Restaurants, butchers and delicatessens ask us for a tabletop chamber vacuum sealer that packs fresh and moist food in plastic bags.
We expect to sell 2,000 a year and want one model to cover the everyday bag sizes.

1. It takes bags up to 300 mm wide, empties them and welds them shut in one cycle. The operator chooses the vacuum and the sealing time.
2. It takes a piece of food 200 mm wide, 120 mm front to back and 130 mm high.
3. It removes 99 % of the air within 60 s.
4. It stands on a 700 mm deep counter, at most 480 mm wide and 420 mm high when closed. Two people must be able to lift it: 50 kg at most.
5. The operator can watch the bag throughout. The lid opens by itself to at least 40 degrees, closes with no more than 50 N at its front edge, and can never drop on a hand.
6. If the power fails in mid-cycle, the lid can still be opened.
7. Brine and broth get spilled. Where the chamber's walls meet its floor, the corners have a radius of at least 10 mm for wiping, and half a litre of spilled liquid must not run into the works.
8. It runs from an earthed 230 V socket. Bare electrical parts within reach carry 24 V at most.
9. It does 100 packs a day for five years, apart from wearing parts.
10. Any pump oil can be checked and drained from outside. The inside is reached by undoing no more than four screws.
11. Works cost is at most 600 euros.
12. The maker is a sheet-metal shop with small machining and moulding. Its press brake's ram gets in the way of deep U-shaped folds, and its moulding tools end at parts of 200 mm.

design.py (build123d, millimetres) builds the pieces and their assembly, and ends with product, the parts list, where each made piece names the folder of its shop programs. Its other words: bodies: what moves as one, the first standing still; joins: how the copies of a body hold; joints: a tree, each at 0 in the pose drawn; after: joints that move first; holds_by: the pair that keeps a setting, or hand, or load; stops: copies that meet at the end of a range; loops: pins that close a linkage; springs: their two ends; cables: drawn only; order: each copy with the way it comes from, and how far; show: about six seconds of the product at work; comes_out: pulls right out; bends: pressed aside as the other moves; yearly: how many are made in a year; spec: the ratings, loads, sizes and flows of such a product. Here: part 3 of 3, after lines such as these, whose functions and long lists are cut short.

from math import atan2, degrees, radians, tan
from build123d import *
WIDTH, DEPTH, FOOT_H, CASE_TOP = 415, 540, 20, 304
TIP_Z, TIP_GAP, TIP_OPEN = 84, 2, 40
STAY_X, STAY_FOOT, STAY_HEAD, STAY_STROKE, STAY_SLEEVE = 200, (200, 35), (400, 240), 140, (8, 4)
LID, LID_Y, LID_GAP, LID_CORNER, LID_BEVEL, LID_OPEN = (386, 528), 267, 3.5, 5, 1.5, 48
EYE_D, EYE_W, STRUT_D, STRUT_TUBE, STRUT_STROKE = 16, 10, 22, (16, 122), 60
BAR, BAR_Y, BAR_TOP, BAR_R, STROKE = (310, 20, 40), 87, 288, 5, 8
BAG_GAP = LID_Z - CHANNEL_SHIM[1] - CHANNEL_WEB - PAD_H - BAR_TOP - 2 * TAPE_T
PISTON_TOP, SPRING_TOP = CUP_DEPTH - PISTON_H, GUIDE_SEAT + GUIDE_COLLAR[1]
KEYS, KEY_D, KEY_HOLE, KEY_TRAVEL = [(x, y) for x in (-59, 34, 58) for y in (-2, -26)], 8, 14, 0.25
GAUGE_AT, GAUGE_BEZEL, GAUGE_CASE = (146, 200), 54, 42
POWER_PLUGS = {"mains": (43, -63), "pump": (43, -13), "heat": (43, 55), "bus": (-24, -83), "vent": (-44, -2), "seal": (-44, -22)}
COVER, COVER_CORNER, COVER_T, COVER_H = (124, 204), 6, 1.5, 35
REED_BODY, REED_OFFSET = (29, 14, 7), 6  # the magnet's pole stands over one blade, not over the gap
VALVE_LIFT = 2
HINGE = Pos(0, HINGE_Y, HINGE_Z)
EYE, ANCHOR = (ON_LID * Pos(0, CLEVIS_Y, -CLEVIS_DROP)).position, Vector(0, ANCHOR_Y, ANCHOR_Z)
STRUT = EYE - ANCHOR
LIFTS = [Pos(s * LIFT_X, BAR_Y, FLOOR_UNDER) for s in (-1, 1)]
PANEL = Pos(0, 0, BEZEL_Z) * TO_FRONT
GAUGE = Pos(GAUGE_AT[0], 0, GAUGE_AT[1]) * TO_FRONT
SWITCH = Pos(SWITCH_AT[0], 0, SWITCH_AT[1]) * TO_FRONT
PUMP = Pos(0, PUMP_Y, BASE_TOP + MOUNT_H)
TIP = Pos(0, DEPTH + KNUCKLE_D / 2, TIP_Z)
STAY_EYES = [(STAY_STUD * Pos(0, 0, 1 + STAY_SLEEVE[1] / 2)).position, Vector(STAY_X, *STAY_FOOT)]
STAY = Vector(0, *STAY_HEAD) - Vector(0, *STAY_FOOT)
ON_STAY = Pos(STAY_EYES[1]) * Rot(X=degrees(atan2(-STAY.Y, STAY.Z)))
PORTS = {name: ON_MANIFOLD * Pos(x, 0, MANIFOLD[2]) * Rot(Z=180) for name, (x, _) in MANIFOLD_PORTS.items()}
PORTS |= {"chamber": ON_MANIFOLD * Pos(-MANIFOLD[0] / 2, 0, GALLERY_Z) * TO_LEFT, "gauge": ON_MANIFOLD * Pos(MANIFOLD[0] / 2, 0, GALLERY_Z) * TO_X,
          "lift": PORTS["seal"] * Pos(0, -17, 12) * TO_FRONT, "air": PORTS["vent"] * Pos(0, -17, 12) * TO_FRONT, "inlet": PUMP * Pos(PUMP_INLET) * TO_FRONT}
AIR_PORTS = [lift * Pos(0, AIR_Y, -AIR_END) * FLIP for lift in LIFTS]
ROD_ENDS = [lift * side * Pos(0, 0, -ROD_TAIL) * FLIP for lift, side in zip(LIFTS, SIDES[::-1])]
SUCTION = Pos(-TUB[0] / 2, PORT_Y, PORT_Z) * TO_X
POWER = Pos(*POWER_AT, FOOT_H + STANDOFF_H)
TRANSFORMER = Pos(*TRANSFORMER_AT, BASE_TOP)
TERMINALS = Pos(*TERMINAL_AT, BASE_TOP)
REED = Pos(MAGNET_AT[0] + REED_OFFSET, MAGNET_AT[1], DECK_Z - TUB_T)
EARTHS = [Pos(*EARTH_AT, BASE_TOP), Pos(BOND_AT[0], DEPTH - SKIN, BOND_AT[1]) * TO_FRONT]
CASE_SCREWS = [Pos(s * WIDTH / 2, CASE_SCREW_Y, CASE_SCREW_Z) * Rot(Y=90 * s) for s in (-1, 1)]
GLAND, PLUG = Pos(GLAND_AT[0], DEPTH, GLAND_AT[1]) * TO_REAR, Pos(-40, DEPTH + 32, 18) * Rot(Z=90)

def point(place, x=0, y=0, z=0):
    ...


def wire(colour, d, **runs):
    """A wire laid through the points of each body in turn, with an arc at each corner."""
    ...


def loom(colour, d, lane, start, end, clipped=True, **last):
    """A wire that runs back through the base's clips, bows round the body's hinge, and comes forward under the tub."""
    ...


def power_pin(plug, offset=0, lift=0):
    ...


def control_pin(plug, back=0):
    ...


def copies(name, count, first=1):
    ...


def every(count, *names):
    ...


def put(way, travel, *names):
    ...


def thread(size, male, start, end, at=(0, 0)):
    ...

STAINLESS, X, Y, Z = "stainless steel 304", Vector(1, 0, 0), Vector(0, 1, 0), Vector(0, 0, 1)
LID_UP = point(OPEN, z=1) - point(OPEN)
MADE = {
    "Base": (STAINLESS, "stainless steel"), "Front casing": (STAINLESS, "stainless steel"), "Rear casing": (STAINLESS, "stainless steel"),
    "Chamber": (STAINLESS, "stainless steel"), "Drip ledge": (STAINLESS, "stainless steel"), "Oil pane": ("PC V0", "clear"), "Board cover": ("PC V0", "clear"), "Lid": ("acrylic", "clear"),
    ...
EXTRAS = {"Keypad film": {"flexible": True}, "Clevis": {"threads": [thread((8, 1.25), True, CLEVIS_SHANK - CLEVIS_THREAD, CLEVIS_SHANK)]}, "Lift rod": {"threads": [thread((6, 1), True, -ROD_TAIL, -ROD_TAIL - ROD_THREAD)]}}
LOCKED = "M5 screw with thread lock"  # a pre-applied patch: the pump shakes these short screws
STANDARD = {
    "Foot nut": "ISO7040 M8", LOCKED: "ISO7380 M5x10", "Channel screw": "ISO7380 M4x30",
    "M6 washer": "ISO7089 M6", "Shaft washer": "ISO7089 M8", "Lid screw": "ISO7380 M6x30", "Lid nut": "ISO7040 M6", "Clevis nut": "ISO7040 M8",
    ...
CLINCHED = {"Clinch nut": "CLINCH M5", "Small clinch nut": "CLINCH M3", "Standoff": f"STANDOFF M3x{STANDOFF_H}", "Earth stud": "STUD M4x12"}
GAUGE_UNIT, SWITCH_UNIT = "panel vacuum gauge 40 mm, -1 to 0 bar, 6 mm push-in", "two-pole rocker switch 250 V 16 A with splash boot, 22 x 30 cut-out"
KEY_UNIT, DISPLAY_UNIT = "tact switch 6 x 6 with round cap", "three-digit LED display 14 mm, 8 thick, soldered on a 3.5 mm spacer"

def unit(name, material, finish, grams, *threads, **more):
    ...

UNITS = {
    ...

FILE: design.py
    "Pressure sensor": unit("absolute pressure sensor 0 to 103 kPa for condensing media, 5 V analogue, barbed port 4.9", "PPS-GF40", "black plastic", 1),
    "Cover post": unit("hexagon spacer M3 x 35, male and female", "brass C360", "nickel", 7, thread((3, 0.5), True, 0, -6), thread((3, 0.5), False, COVER_H, COVER_H - 9)),
    "Loom clip": unit("self-adhesive flat cable clip 52 x 8", "PA6", "white plastic", 4),
    "Bezel seal": unit("EPDM sponge cord 3, ends butted", "closed-cell EPDM foam", "black rubber", 1.5),

    "Terminal block": unit("shrouded three-pole terminal block 250 V 16 A, four clamps a pole", "PA6 V0", "white plastic", 20),
    "Cable gland": {"bought": "GLAND M16", "finish": "black plastic"},
    "Gland nut": unit("gland lock nut M16x1.5", "PA6", "black plastic", 1.5, thread((16, 1.5), False, 0, 5)),
    "Mains plug": unit("earthed mains plug 250 V 16 A, moulded on its cord", "PVC", "black plastic", 50),
    "Board spacer": unit("polyamide spacer 7 x 11 x 8", "PA6", "white plastic", 0.5),
    "Key switch": unit(KEY_UNIT, "PBT-GF30", "black plastic", 0.3), "Key": unit(KEY_UNIT, "ABS", "#55706c plastic", 0.4),
    "Lamp": unit("LED 3 mm green on a spacer", "PC", "#7f9a86 plastic", 0.2),
    "Display": unit(DISPLAY_UNIT, "PC", "#d5dcdc plastic", 6), "Display face": unit(DISPLAY_UNIT, "PET", "#7d898d plastic", 0.3),
    "Gauge": unit(GAUGE_UNIT, "ABS", "black plastic", 50, thread((GAUGE_CASE, 1.5), True, 0, -14)), "Gauge dial": unit(GAUGE_UNIT, "aluminium 5052-H32", "white paint", 3, inside="black paint"),
    "Gauge needle": unit(GAUGE_UNIT, "aluminium 5052-H32", "black paint", 0.1), "Gauge glass": unit(GAUGE_UNIT, "PC", "clear", 2),
    "Gauge ring": unit("panel ring nut M42x1.5", "PA6", "black plastic", 6, thread((GAUGE_CASE, 1.5), False, 0, 7)),
    "Mains switch": unit(SWITCH_UNIT, "PA6 V0", "black plastic", 16), "Switch rocker": unit(SWITCH_UNIT, "PC", "#c9c9c4 plastic", 2), "Switch boot": unit(SWITCH_UNIT, "PVC", "clear", 2),
}
KEY_NAMES = ["pump key", "stop key", "vacuum key", "seal key", "plus key", "minus key"]
SWITCH_TAB = {(x, y): point(SWITCH, 5.5 * x, 10 * y, -33) for x in (-1, 1) for y in (-1, 1)}
EARTH_LUGS = [point(EARTHS[0], -16, 0, 2), point(EARTHS[1], 16, 0, 2)]
LIVE_NEUTRAL = (("brown", -1), ("blue", 1))
SHEATH_END, POLES = point(GLAND, z=-10), {colour: point(TERMINALS, 12 * n, 2, 18) for n, colour in enumerate(("green", "brown", "blue"), -1)}
CABLES = [  # a lead from base to body bows round the hinges, so that the body tips with all of them in place
    wire("black", 8, frame=[point(PLUG, y=-20), point(PLUG, y=-55), (70, 600, 45), point(GLAND, z=60), SHEATH_END]),  # past the gland its three cores go on singly
    *[wire(colour, 2.8, frame=[SHEATH_END, SHEATH_END - Y * 5, pole + Z * 16, pole]) for colour, pole in POLES.items()],
    wire("green", 2.8, frame=[point(TERMINALS, -18, 2, 9), (60, 506, 31), (25, 493, 28), (-3, 493, 24), EARTH_LUGS[0] - X * 17, EARTH_LUGS[0]]),
    wire("green", 2.8, frame=[POLES["green"], (101, 516, 62)], body=[(98, 517, 102), EARTH_LUGS[1] + X * 18, EARTH_LUGS[1]]),
    wire("green", 2.8, frame=[POLES["green"], (104, 502, 56), (85, 490, 48), (35, 488, 40), (10, 470, 31), (10, 335, 31), (20, 320, 102), point(PUMP, 50, -93, 65), point(PUMP, 50, -73, 65)]),
    *[loom(colour, 2.8, 4.5 + s / 2, [POLES[colour], POLES[colour] + (0, -10, 28)], [(160 + 6 * s, 140, 125), SWITCH_TAB[s, -1] + Y * 25, SWITCH_TAB[s, -1]], clipped=False) for colour, s in LIVE_NEUTRAL],
    *[loom(colour, 2.8, 2.5 + s / 2, [power_pin("mains", 3.8 * s), power_pin("mains", 3.8 * s, 30), point(POWER, 20 + 2 * s, -50, 32), point(POWER, -18 + 2 * s, 95, 32)],
           [(146 + 5.5 * s, 140, 145), SWITCH_TAB[s, 1]]) for colour, s in LIVE_NEUTRAL],
    *[wire(colour, 2.8, frame=[power_pin("pump", 3.8 * s), power_pin("pump", 3.8 * s, 30), point(POWER, 24 + 2 * s, -4 + 3 * s, 32), point(POWER, 24 + 2 * s, 115, 32), point(PUMP, 78 + 6 * s, -100 - 2 * s, 75), point(PUMP, 78 + 6 * s, -73, 75)])
      for colour, s in LIVE_NEUTRAL],
    *[wire(colour, 2.8, frame=[power_pin("heat", 3.8 * s), power_pin("heat", 3.8 * s, 26), point(POWER, -75, 62 + 4 * s, 27), point(TRANSFORMER, 50, 33 + 3 * s, 98), point(TRANSFORMER, -10 * s, 33 + 3 * s, 98),
                               point(TRANSFORMER, -10 * s, 33 + 3 * s, 81)]) for colour, s in LIVE_NEUTRAL],

    *[loom("red", 4.5, -4.6 + s / 2, [point(TRANSFORMER, 10 * s, -33 - 3 * s, 81), point(TRANSFORMER, 10 * s, -33 - 3 * s, 100), point(TRANSFORMER, 55, -33 - 3 * s, 100), (5 + 3 * s, 240, 45), (49 + 2.5 * s, 295, 30)],
           [(42 + 3 * s, 150, 160), (25 * s, 110, 152)], bar=[point(end, 45, 0, 7), point(end, 18, 0, 7)]) for s, end in zip((-1, 1), ROD_ENDS)],
    *[loom("black", 2, 2 * n - 1.5 + s / 2, [power_pin(name, -2.5 * s), power_pin(name, -2.5 * s, 20), point(POWER, -25 + 8 * n + 2 * s, POWER_PLUGS[name][1] - 2.5 * s, 21), point(POWER, -36 + 9 * n + 2 * s, 100, 20)],
           [(40, 165, 178 - 4 * n + s), point(PORTS[name], 5 * s, 18, 130), point(PORTS[name], 5 * s, 38, 70), point(PORTS[name], 5 * s, 38, 45), point(PORTS[name], 5 * s, 26, 45)]) for n, name in enumerate(("vent", "seal")) for s in (-1, 1)],
    loom("grey", 5, -3, [power_pin("bus"), power_pin("bus", 0, 30), point(POWER, -58, -50, 30), point(POWER, -58, 40, 14), point(POWER, -52, 98, 18)], [(56, 130, 145), (40, 60, 135), control_pin("bus", 45), control_pin("bus")]),
    *[wire("white", 1.5, body=[point(REED, 10, s, -REED_BODY[2]), point(REED, 12, s, -30), (184 + s, 480, 245), (184 + s, 440, 205), (184 + s, 160, 200), (150, 140 + s, 175), (60, 135 + s, 165),
                               (0, 100 + s, 190), control_pin("lid", 30) + X * s, control_pin("lid") + X * s]) for s in (-1.25, 1.25)],
]
UNSCREWED = 12 * 360

product = {
    "name": "Chamber vacuum sealer",
    "yearly": 2000,
    "pieces": {**{name: {"folder": name.lower().replace(" ", "_"), "material": material, "finish": finish, **EXTRAS.get(name, {})} for name, (material, finish) in MADE.items()},
               **{name: {"bought": size, "finish": "stainless steel"} for name, size in STANDARD.items()},
               **{name: {"bought": size, "material": "stainless steel 420", "finish": "hardened stainless steel"} for name, size in CLINCHED.items()},
               # These two stand bare in the chamber's brine: age-hardened A286 (1.4980, about 32 HRC) resists it, and is hard enough to clinch into the bronze strap
               "Ribbon clinch nut": {"bought": "CLINCH M3", "material": "stainless steel A286", "finish": "passivated stainless steel"}, **UNITS},
    "bodies": {
        "frame": ["Base-1"],
        "body": [*every(1, "Front casing", "Rear casing", "Chamber", "Oil pane", "Drip ledge", "Hinge plate", "Strut post", "Hinge shaft", "Stay sleeve", "Anchor pin", "Reed switch", "Suction fitting", "Elbow",
                        "Manifold", "Vent filter", "Tee", "Chamber hose", "Valve tube", "Sensor tube", "Gauge tube", "Pressure sensor", "Bezel", "Bezel seal", "Keypad film", "Control board", "Display",
                        "Display face", "Gauge", "Gauge dial", "Gauge glass", "Gauge ring", "Mains switch", "Switch boot"),
                 *every(2, "Body hinge leaf", "Shaft washer", "Anchor spacer", "E-clip", "Lift cylinder", "Rod guide", "Guide seal", "Return spring", "Rod seal", "Flange seal", "Bonded seal", "Solenoid valve", "Hose fitting", "Cylinder fitting", "Lift tube"),
                 *every(6, "Board spacer", "Board screw", "Key switch"), *every(9, "Weld stud", "M5 nut"), *copies("M5 washer", 15), *copies("Tube fitting", 3), *copies("Lamp", 4),
                 *copies("Clinch nut", 10, 11), *copies(LOCKED, 12, 7), *copies("E-clip", 2, 5), "Earth stud-2", "Earth lug-2", "M4 nut-2", "Loom clip-3"],
        "left screw": [f"{LOCKED}-1", "Casing washer-1"], "right screw": [f"{LOCKED}-2", "Casing washer-2"], "stay": ["Stay-1"], "stay slide": ["Stay slide-1"],
        "lid": [*every(1, "Lid", "Gasket", "Magnet", "Counter channel", "Counter pad", "Hinge leaf", "Clevis", "Clevis sleeve", "Clevis nut", "Clevis pin"),
                *every(2, "Channel shim", "Sealing washer", "Channel screw", "Hinge bush"), *every(4, "Lid sleeve", "Lid washer", "Lid screw", "Lid nut"), *copies("E-clip", 2, 3)],
        "strut rod": ["Gas spring rod-1"], "strut tube": ["Gas spring-1"],
        "bar": ["Seal bar-1", "Liner tape-1", "Heating ribbon-1", "Cover tape-1", *every(4, "M3 screw", "Terminal nut"),
                *every(2, "Contact strap", "Ribbon clinch nut", "Ribbon washer", "Ribbon screw", "Piston", "Lift rod", "Drip cap", "Piston seal", "Rod lug", "Terminal washer")],
        "vent plunger": ["Valve plunger-1"], "seal plunger": ["Valve plunger-2"], "needle": ["Gauge needle-1"], "rocker": ["Switch rocker-1"],
        **{name: [copy] for name, copy in zip(KEY_NAMES, copies("Key", 6))},
    },
    "joins": [
        ["Front casing-1", "Rear casing-1", "weld"], ["Chamber-1", "Front casing-1", "weld"], ["Chamber-1", "Rear casing-1", "weld"],  # TIG
        *[["Chamber-1", stud, "weld"] for stud in copies("Weld stud", 8)], ["Front casing-1", "Weld stud-9", "weld"],  # capacitor discharge
        *[[nut, "Base-1", "press"] for nut in copies("Clinch nut", 10) + copies("Small clinch nut", 2) + copies("Standoff", 6) + ["Earth stud-1"]],
        *[[nut, "Rear casing-1", "press"] for nut in copies("Clinch nut", 8, 11) + ["Earth stud-2"]],
        *[[nut, "Strut post-1", "press"] for nut in copies("Clinch nut", 2, 19)],
        *[[f"{a}-{n}", f"{b}-{n}", how] for n in (1, 2) for a, b, how in (("Ribbon clinch nut", "Contact strap", "press"), ("Piston", "Lift rod", "press"), ("Drip cap", "Lift rod", "press"), ("Contact strap", "Lift rod", "rests"))],
        *[[bush, "Hinge leaf-1", "press"] for bush in copies("Hinge bush", 2)],
        ["Gasket-1", "Lid-1", "press"], ["Magnet-1", "Lid-1", "glue"], ["Counter pad-1", "Counter channel-1", "press"], ["Liner tape-1", "Seal bar-1", "glue"], ["Cover tape-1", "Seal bar-1", "glue"],
        ["Gauge glass-1", "Gauge-1", "press"], ["Display face-1", "Display-1", "glue"], ["Reed switch-1", "Chamber-1", "glue"],
        ["Oil pane-1", "Rear casing-1", "glue"], ["Drip ledge-1", "Rear casing-1", "glue"],  # a full bead of silicone, so that nothing runs behind them
        ["Keypad film-1", "Bezel-1", "glue"], ["Mains switch-1", "Front casing-1", "snap"], ["Loom clip-1", "Base-1", "glue"], ["Loom clip-2", "Base-1", "glue"], ["Loom clip-3", "Chamber-1", "glue"],
        *[[part, "Control board-1", "solder"] for part in copies("Key switch", 6) + copies("Lamp", 4) + ["Display-1", "Pressure sensor-1"]],
        *[[tube, end, "press"] for tube, ends in {  # held by the fittings' collets and the sensor's barb
            "Chamber hose-1": ("Elbow-1", "Hose fitting-1"), "Pump hose-1": ("Inlet fitting-1",), "Gauge tube-1": ("Tube fitting-1", "Gauge-1"),
            "Sensor tube-1": ("Tube fitting-2", "Pressure sensor-1"), "Valve tube-1": ("Tube fitting-3", "Tee-1"),
            "Lift tube-1": ("Tee-1", "Cylinder fitting-1"), "Lift tube-2": ("Tee-1", "Cylinder fitting-2")}.items() for end in ends],
    ],
    "joints": [
        *[{"name": name, "type": "screw", "on": "frame", "moves": name, "at": place.position, "axis": X * s, "pitch": 0.8, "range": [0, UNSCREWED], "comes_out": True}
          for name, place, s in zip(("left screw", "right screw"), CASE_SCREWS, (-1, 1))],
        {"name": "body", "type": "hinge", "on": "frame", "moves": "body", "at": TIP.position, "axis": -X, "range": [0, TIP_OPEN], "after": {"left screw": UNSCREWED, "right screw": UNSCREWED}, "holds_by": ["Stay-1", "Stay slide-1"]},
        {"name": "stay foot", "type": "hinge", "on": "frame", "moves": "stay", "at": STAY_EYES[1], "axis": X},
        {"name": "stay", "type": "slide", "on": "stay", "moves": "stay slide", "at": point(ON_STAY, z=STAY.length / 2), "axis": STAY.normalized(), "range": [0, STAY_STROKE], "holds_by": ["Stay-1", "Stay slide-1"]},
        # Shut by hand, the lid stands LID_GAP over the deck on the gasket's lip; the vacuum draws it 1.5 further down in the ears' holes, which is no joint here
        {"name": "lid", "type": "hinge", "on": "body", "moves": "lid", "at": HINGE.position, "axis": X, "range": [0, LID_OPEN], "holds_by": ["Gas spring-1", "Clevis pin-1"]},
        {"name": "strut foot", "type": "hinge", "on": "body", "moves": "strut rod", "at": ANCHOR, "axis": X},
        {"name": "strut", "type": "slide", "on": "strut rod", "moves": "strut tube", "at": ANCHOR + STRUT / 2, "axis": -STRUT.normalized(), "range": [0, STRUT_STROKE], "holds_by": ["Gas spring-1", "Gas spring rod-1"]},
        {"name": "bar", "type": "slide", "on": "body", "moves": "bar", "at": LIFTS[0].position, "axis": Z, "range": [0, STROKE]},  # under vacuum the pad stops it at about 6
        *[{"name": f"{name} valve", "type": "slide", "on": "body", "moves": f"{name} plunger", "at": point(PORTS[name], z=20), "axis": -X, "range": [0, VALVE_LIFT], "holds_by": [f"Solenoid valve-{n}", f"Valve plunger-{n}"]}
          for n, name in enumerate(("vent", "seal"), 1)],
        {"name": "needle", "type": "hinge", "on": "body", "moves": "needle", "at": GAUGE.position, "axis": -Y, "range": [0, 270], "holds_by": "load"},
        {"name": "rocker", "type": "hinge", "on": "body", "moves": "rocker", "at": point(SWITCH, z=9), "axis": X, "range": [0, 16], "holds_by": ["Mains switch-1", "Switch rocker-1"]},
        *[{"name": name, "type": "slide", "on": "body", "moves": name, "at": point(PANEL, *at), "axis": Y, "range": [0, KEY_TRAVEL]} for name, at in zip(KEY_NAMES, KEYS)],
    ],
    "loops": [{"between": ["strut tube", "lid"], "at": EYE, "axis": X}, {"between": ["stay slide", "body"], "at": STAY_EYES[0], "axis": X}],
    "stops": [{"joint": "lid", "at": 0, "between": ["Gas spring rod-1", "Gas spring-1"]}, {"joint": "lid", "at": LID_OPEN, "between": ["Gasket-1", "Chamber-1"]},
              {"joint": "body", "at": 0, "between": ["Front casing-1", "Base-1"]},
              {"joint": "bar", "at": 0, "between": ["Piston-1", "Lift cylinder-1"]}, {"joint": "bar", "at": STROKE, "between": ["Piston-1", "Rod guide-1"]}],
    "bends": [["Pump hose-1", "Hose fitting-2"]],
    "springs": [*[{"copy": f"Return spring-{n}", "from": ["bar", point(lift, z=-PISTON_TOP)], "to": ["body", point(lift, z=-SPRING_TOP)]} for n, lift in enumerate(LIFTS, 1)],
                {"copy": "Gas spring-1", "from": ["body", ANCHOR], "to": ["lid", EYE]}],
    "cables": CABLES,
    "order": [
        put(Z, 0, "Base-1"),
        put(-Z, 15, copies("Clinch nut", 4), copies("Small clinch nut", 2), copies("Standoff", 6), "Earth stud-1"),
        put(X, 10, "Clinch nut-5"), put(-X, 15, "Clinch nut-6"), put(-Y, 10, copies("Clinch nut", 4, 7)),
        put(-Z, 20, copies("Foot", 4)), put(Z, 20, copies("Foot nut", 4), copies("Pump mount", 4), copies("Loom clip", 2)), put(-Z, 15, copies("M6 nut", 4)),
        put(Y, 15, "Cable gland-1"), put(-Y, 10, "Gland nut-1"), put(Z, 20, "Transformer-1", "Terminal block-1", "Earth lug-1"),
        put(Z, 45, copies(LOCKED, 4, 19), copies("M3 screw", 2, 11), "M4 nut-1"),
        put(Z, 20, "Vacuum pump-1"), put(Z, 15, copies("M6 washer", 4)), put(Z, 15, copies("M6 nut", 4, 5)), put(-Y, 10, "Inlet fitting-1"), put(Y, 80, "Drain pipe-1"), put(Y, 10, "Drain plug-1"),
        put(Z, 20, "Power board-1"), put(Z, 10, copies("Cover post", 6)), put(Z, 10, "Board cover-1"), put(Z, 15, copies("M3 screw", 6, 5)),
        {"group": "body", "steps": [
            put(Z, 0, "Rear casing-1"), put(-Y, 10, copies("Clinch nut", 8, 11)), put(Y, 15, "Earth stud-2"), put(X - Y, 30, "Front casing-1"),
            put(-X, 15, "Weld stud-9"),  # before the tub, while the stud gun has the casing's whole width
            {"group": "tub", "steps": [put(Z, 0, "Chamber-1"), put(-Z, 15, copies("Weld stud", 8))]}, put(Z, 140, "@tub"),
            put(X, 15, "Oil pane-1"), put(Y, 15, "Drip ledge-1"),
            put(X, 10, "Bonded seal-1"), put(X, 20, "Suction fitting-1"), put(-X, 15, "Bonded seal-2"), put(-X, 10.5, "Elbow-1"),  # the elbow is held, and the fitting turned into it
            put(-Z, 10, copies("Guide seal", 2), "Reed switch-1", "Loom clip-3"), put(-Z, 30, copies("Rod guide", 2)),
            *[step for n in (1, 2) for step in (
                {"group": f"cylinder {n}", "steps": [
                    put(Z, 0, f"Lift cylinder-{n}"), put(Z, 45, f"Rod seal-{n}"), put(Z, 10, f"Flange seal-{n}"), put(-Z, 10, f"Cylinder fitting-{n}"),
                    {"group": f"piston {n}", "steps": [put(Z, 0, f"Lift rod-{n}"), put(-Z, 45, f"Piston-{n}"), put(-Z, 45, f"Piston seal-{n}")]}, put(Z, 70, f"@piston {n}"),
                    put(Z, 70, f"Return spring-{n}"),   # a spanner holds the first nut while the second clamps the lug
                    *[put(-Z, 20, name) for name in (f"Terminal nut-{n}", f"Rod lug-{n}", f"Terminal washer-{n}", f"Terminal nut-{n + 2}")]]},
                put(-Z, 65, f"@cylinder {n}"))],
            put(-Z, 15, copies("M5 washer", 8, 7)), put(-Z, 15, copies("M5 nut", 8)), put(Z, 35, copies("Drip cap", 2)), put(-Y, 15, "Earth lug-2"), put(-Y, 15, "M4 nut-2"),
            {"group": "valve block", "steps": [  # the valves go in on thread sealant, which also sets the way they face
                put(Z, 0, "Manifold-1"), put(X, 15, "Solenoid valve-1", "Valve plunger-1"), put(X, 15, "Solenoid valve-2", "Valve plunger-2"),
                put(Y, 10, "Hose fitting-1"), put(-Y, 10, "Tube fitting-1"), put(X, 10, "Hose fitting-2", "Tube fitting-2"), put(-Z, 10, "Tube fitting-3", "Vent filter-1")]},
            put(-Z, 170, "@valve block"), put(-X, 15, copies(LOCKED, 2, 17)), put(Y, 20, "Chamber hose-1"),
            put(-Z, 15, "Lift tube-1"), put(X, 15, "Tee-1"), put(-Z, 15, "Lift tube-2"), put(-Z, 15, "Valve tube-1"),
            {"group": "post", "steps": [put(Z, 0, "Strut post-1"), put(-Y, 10, copies("Clinch nut", 2, 19))]}, {"put": ["@post"], "path": [[0, -20, 0], [0, 0, -280]]},
            put(Y, 15, "Hinge plate-1"), put(Y, 10, copies("M5 washer", 6)), put(Y, 15, copies(LOCKED, 6, 11)),
            put(STRUT.normalized(), 190, "Gas spring-1", "Gas spring rod-1"), put(-Y, 25, copies("Anchor spacer", 2)), put(X, 60, "Anchor pin-1"), put(Z, 12, "E-clip-5", "E-clip-6"),
            {"group": "panel", "steps": [put(Z, 0, "Bezel-1"), put(Y, 15, "Bezel seal-1"), put(-Y, 10, "Keypad film-1")]}, put(-Y, 15, "@panel"), put(Y, 12, copies("Board spacer", 6)),
            {"group": "controller", "steps": [put(Z, 0, "Control board-1"), put(-Y, 10, copies("Lamp", 4)), put(-Y, 10, "Display-1", "Display face-1"), put(Y, 10, "Pressure sensor-1"),
                                              *[put(-Y, 10, f"Key switch-{n}", f"Key-{n}") for n in range(1, 7)]]},
            put(Y, 15, "@controller"), put(Y, 10, copies("Board screw", 6)),
            put(-Y, 50, "Gauge-1", "Gauge dial-1", "Gauge needle-1", "Gauge glass-1"), {"put": ["Gauge ring-1"], "path": [[0, 25.5, 0], [9, 0, -10], [0, 22, 0]]}, put(-Y, 40, "Mains switch-1", "Switch rocker-1", "Switch boot-1"),
            put(Y, 15, "Sensor tube-1"), put(Y, 15, "Gauge tube-1"),
            put(-X, 12, "Stay sleeve-1"), put(-X, 12, "Stay-1", "Stay slide-1", "Stay bracket-1"), put(-X, 12, "M5 washer-15"), put(-X, 12, "M5 nut-9")]},
        put(Z, 200, "@body"), *[put(Y, 10, f"Body hinge-{n}", f"Body hinge leaf-{n}") for n in (1, 2)], put(Y, 15, copies(LOCKED, 8, 3)),
        put(-Z, 15, copies(LOCKED, 2, 23)), put(-Y, 20, "Pump hose-1"),
        put(-X, 10, "Casing washer-1"), put(X, 10, "Casing washer-2"), put(-X, 15, copies(LOCKED, 1)), put(X, 15, copies(LOCKED, 1, 2)),
        {"group": "bar", "steps": [
            put(Z, 0, "Seal bar-1"), put(Z, 30, "Liner tape-1"),
            *[step for n, way in ((1, -X), (2, X)) for step in (
                {"group": f"strap {n}", "steps": [put(Z, 0, f"Contact strap-{n}"), put(-way, 5, f"Ribbon clinch nut-{n}")]}, put(-Z, 45, f"@strap {n}"))],
            put(-Z, 12, copies("M3 screw", 4)), put(Z, 20, "Heating ribbon-1"),
            *[put(way, 8, f"{name}-{n}") for n, way in ((1, -X), (2, X)) for name in ("Ribbon washer", "Ribbon screw")], put(Z, 30, "Cover tape-1")]},
        put(Z, 70, "@bar"),
        {"group": "lid", "steps": [
            put(Z, 0, "Lid-1"), put(-LID_UP, 15, "Gasket-1", "Magnet-1", copies("Channel shim", 2)), put(-LID_UP, 15, "Counter channel-1"),
            put(LID_UP, 25, copies("Sealing washer", 2), copies("Lid sleeve", 4), "Clevis sleeve-1"),
            put(LID_UP, 35, copies("Channel screw", 2)), put(-LID_UP, 15, "Counter pad-1", copies("Lid washer", 4)),
            put(LID_UP, 25, "Hinge leaf-1"), put(-X, 8, "Hinge bush-1"), put(X, 8, "Hinge bush-2"),
            put(-LID_UP, 40, copies("Lid screw", 4), "Clevis-1"), put(LID_UP, 15, copies("Lid nut", 4), "Clevis nut-1")]},

        put(Y + Z, 60, "@lid"), put(X, 260, "Hinge shaft-1"), put(-X, 10, "Shaft washer-1"), put(X, 10, "Shaft washer-2"), put(X, 30, "Clevis pin-1"), put(Z, 12, "E-clip-1", "E-clip-2"), put(-Y, 12, "E-clip-3", "E-clip-4"),
        put(Z, 20, "Mains plug-1"),
    ],
    "spec": {
        "volts": 230, "watts": 440, "size": [WIDTH + 10, None, None], "grams": 42000, "hot": {"Heating ribbon-1": 180},  # the pump stops before the ribbon heats
        "loads": [{"in": "Chamber-1", "bar": 1}, {"in": "Lift cylinder-1", "bar": 1}, {"joint": "lid", "newtons": 50}],
        "work": [{"drive": "bar", "by": "fluid", "out": "bar", "travel": STROKE, "newtons": 300, "rated": 600}],
        "flows": [
            {"of": "air", "bar": 1, "in": point(SUCTION, z=5), "out": point(PORTS["inlet"], z=-14), "bore": 8},
            {"of": "air", "bar": 1, "in": point(PORTS["vent"], 0, -15, 12), "out": point(SUCTION, z=5), "open": {"vent valve": 0}, "shut": {"vent valve": VALVE_LIFT}, "bore": 1.5},
            {"of": "air", "bar": 1, "in": point(PORTS["seal"], z=60), "out": point(AIR_PORTS[0], z=-8), "open": {"seal valve": VALVE_LIFT}, "shut": {"seal valve": 0}, "bore": 1.5},
        ],
    },
    "show": [
        {"move": {"rocker": 16}, "seconds": 0.3}, {"light": True, "seconds": 0.2}, {"move": {"seal key": KEY_TRAVEL}, "seconds": 0.15}, {"move": {"seal key": 0}, "seconds": 0.15},
        {"move": {"lid": LID_OPEN, "vent valve": VALVE_LIFT}, "seconds": 1.3},
        {"move": {"needle": 265}, "seconds": 1.4}, {"move": {"seal valve": VALVE_LIFT, "bar": BAG_GAP}, "seconds": 0.6},
        {"move": {"vent valve": 0, "seal valve": 0, "needle": 0, "bar": 0}, "seconds": 1}, {"move": {"lid": 0}, "seconds": 1.3},
    ],
}
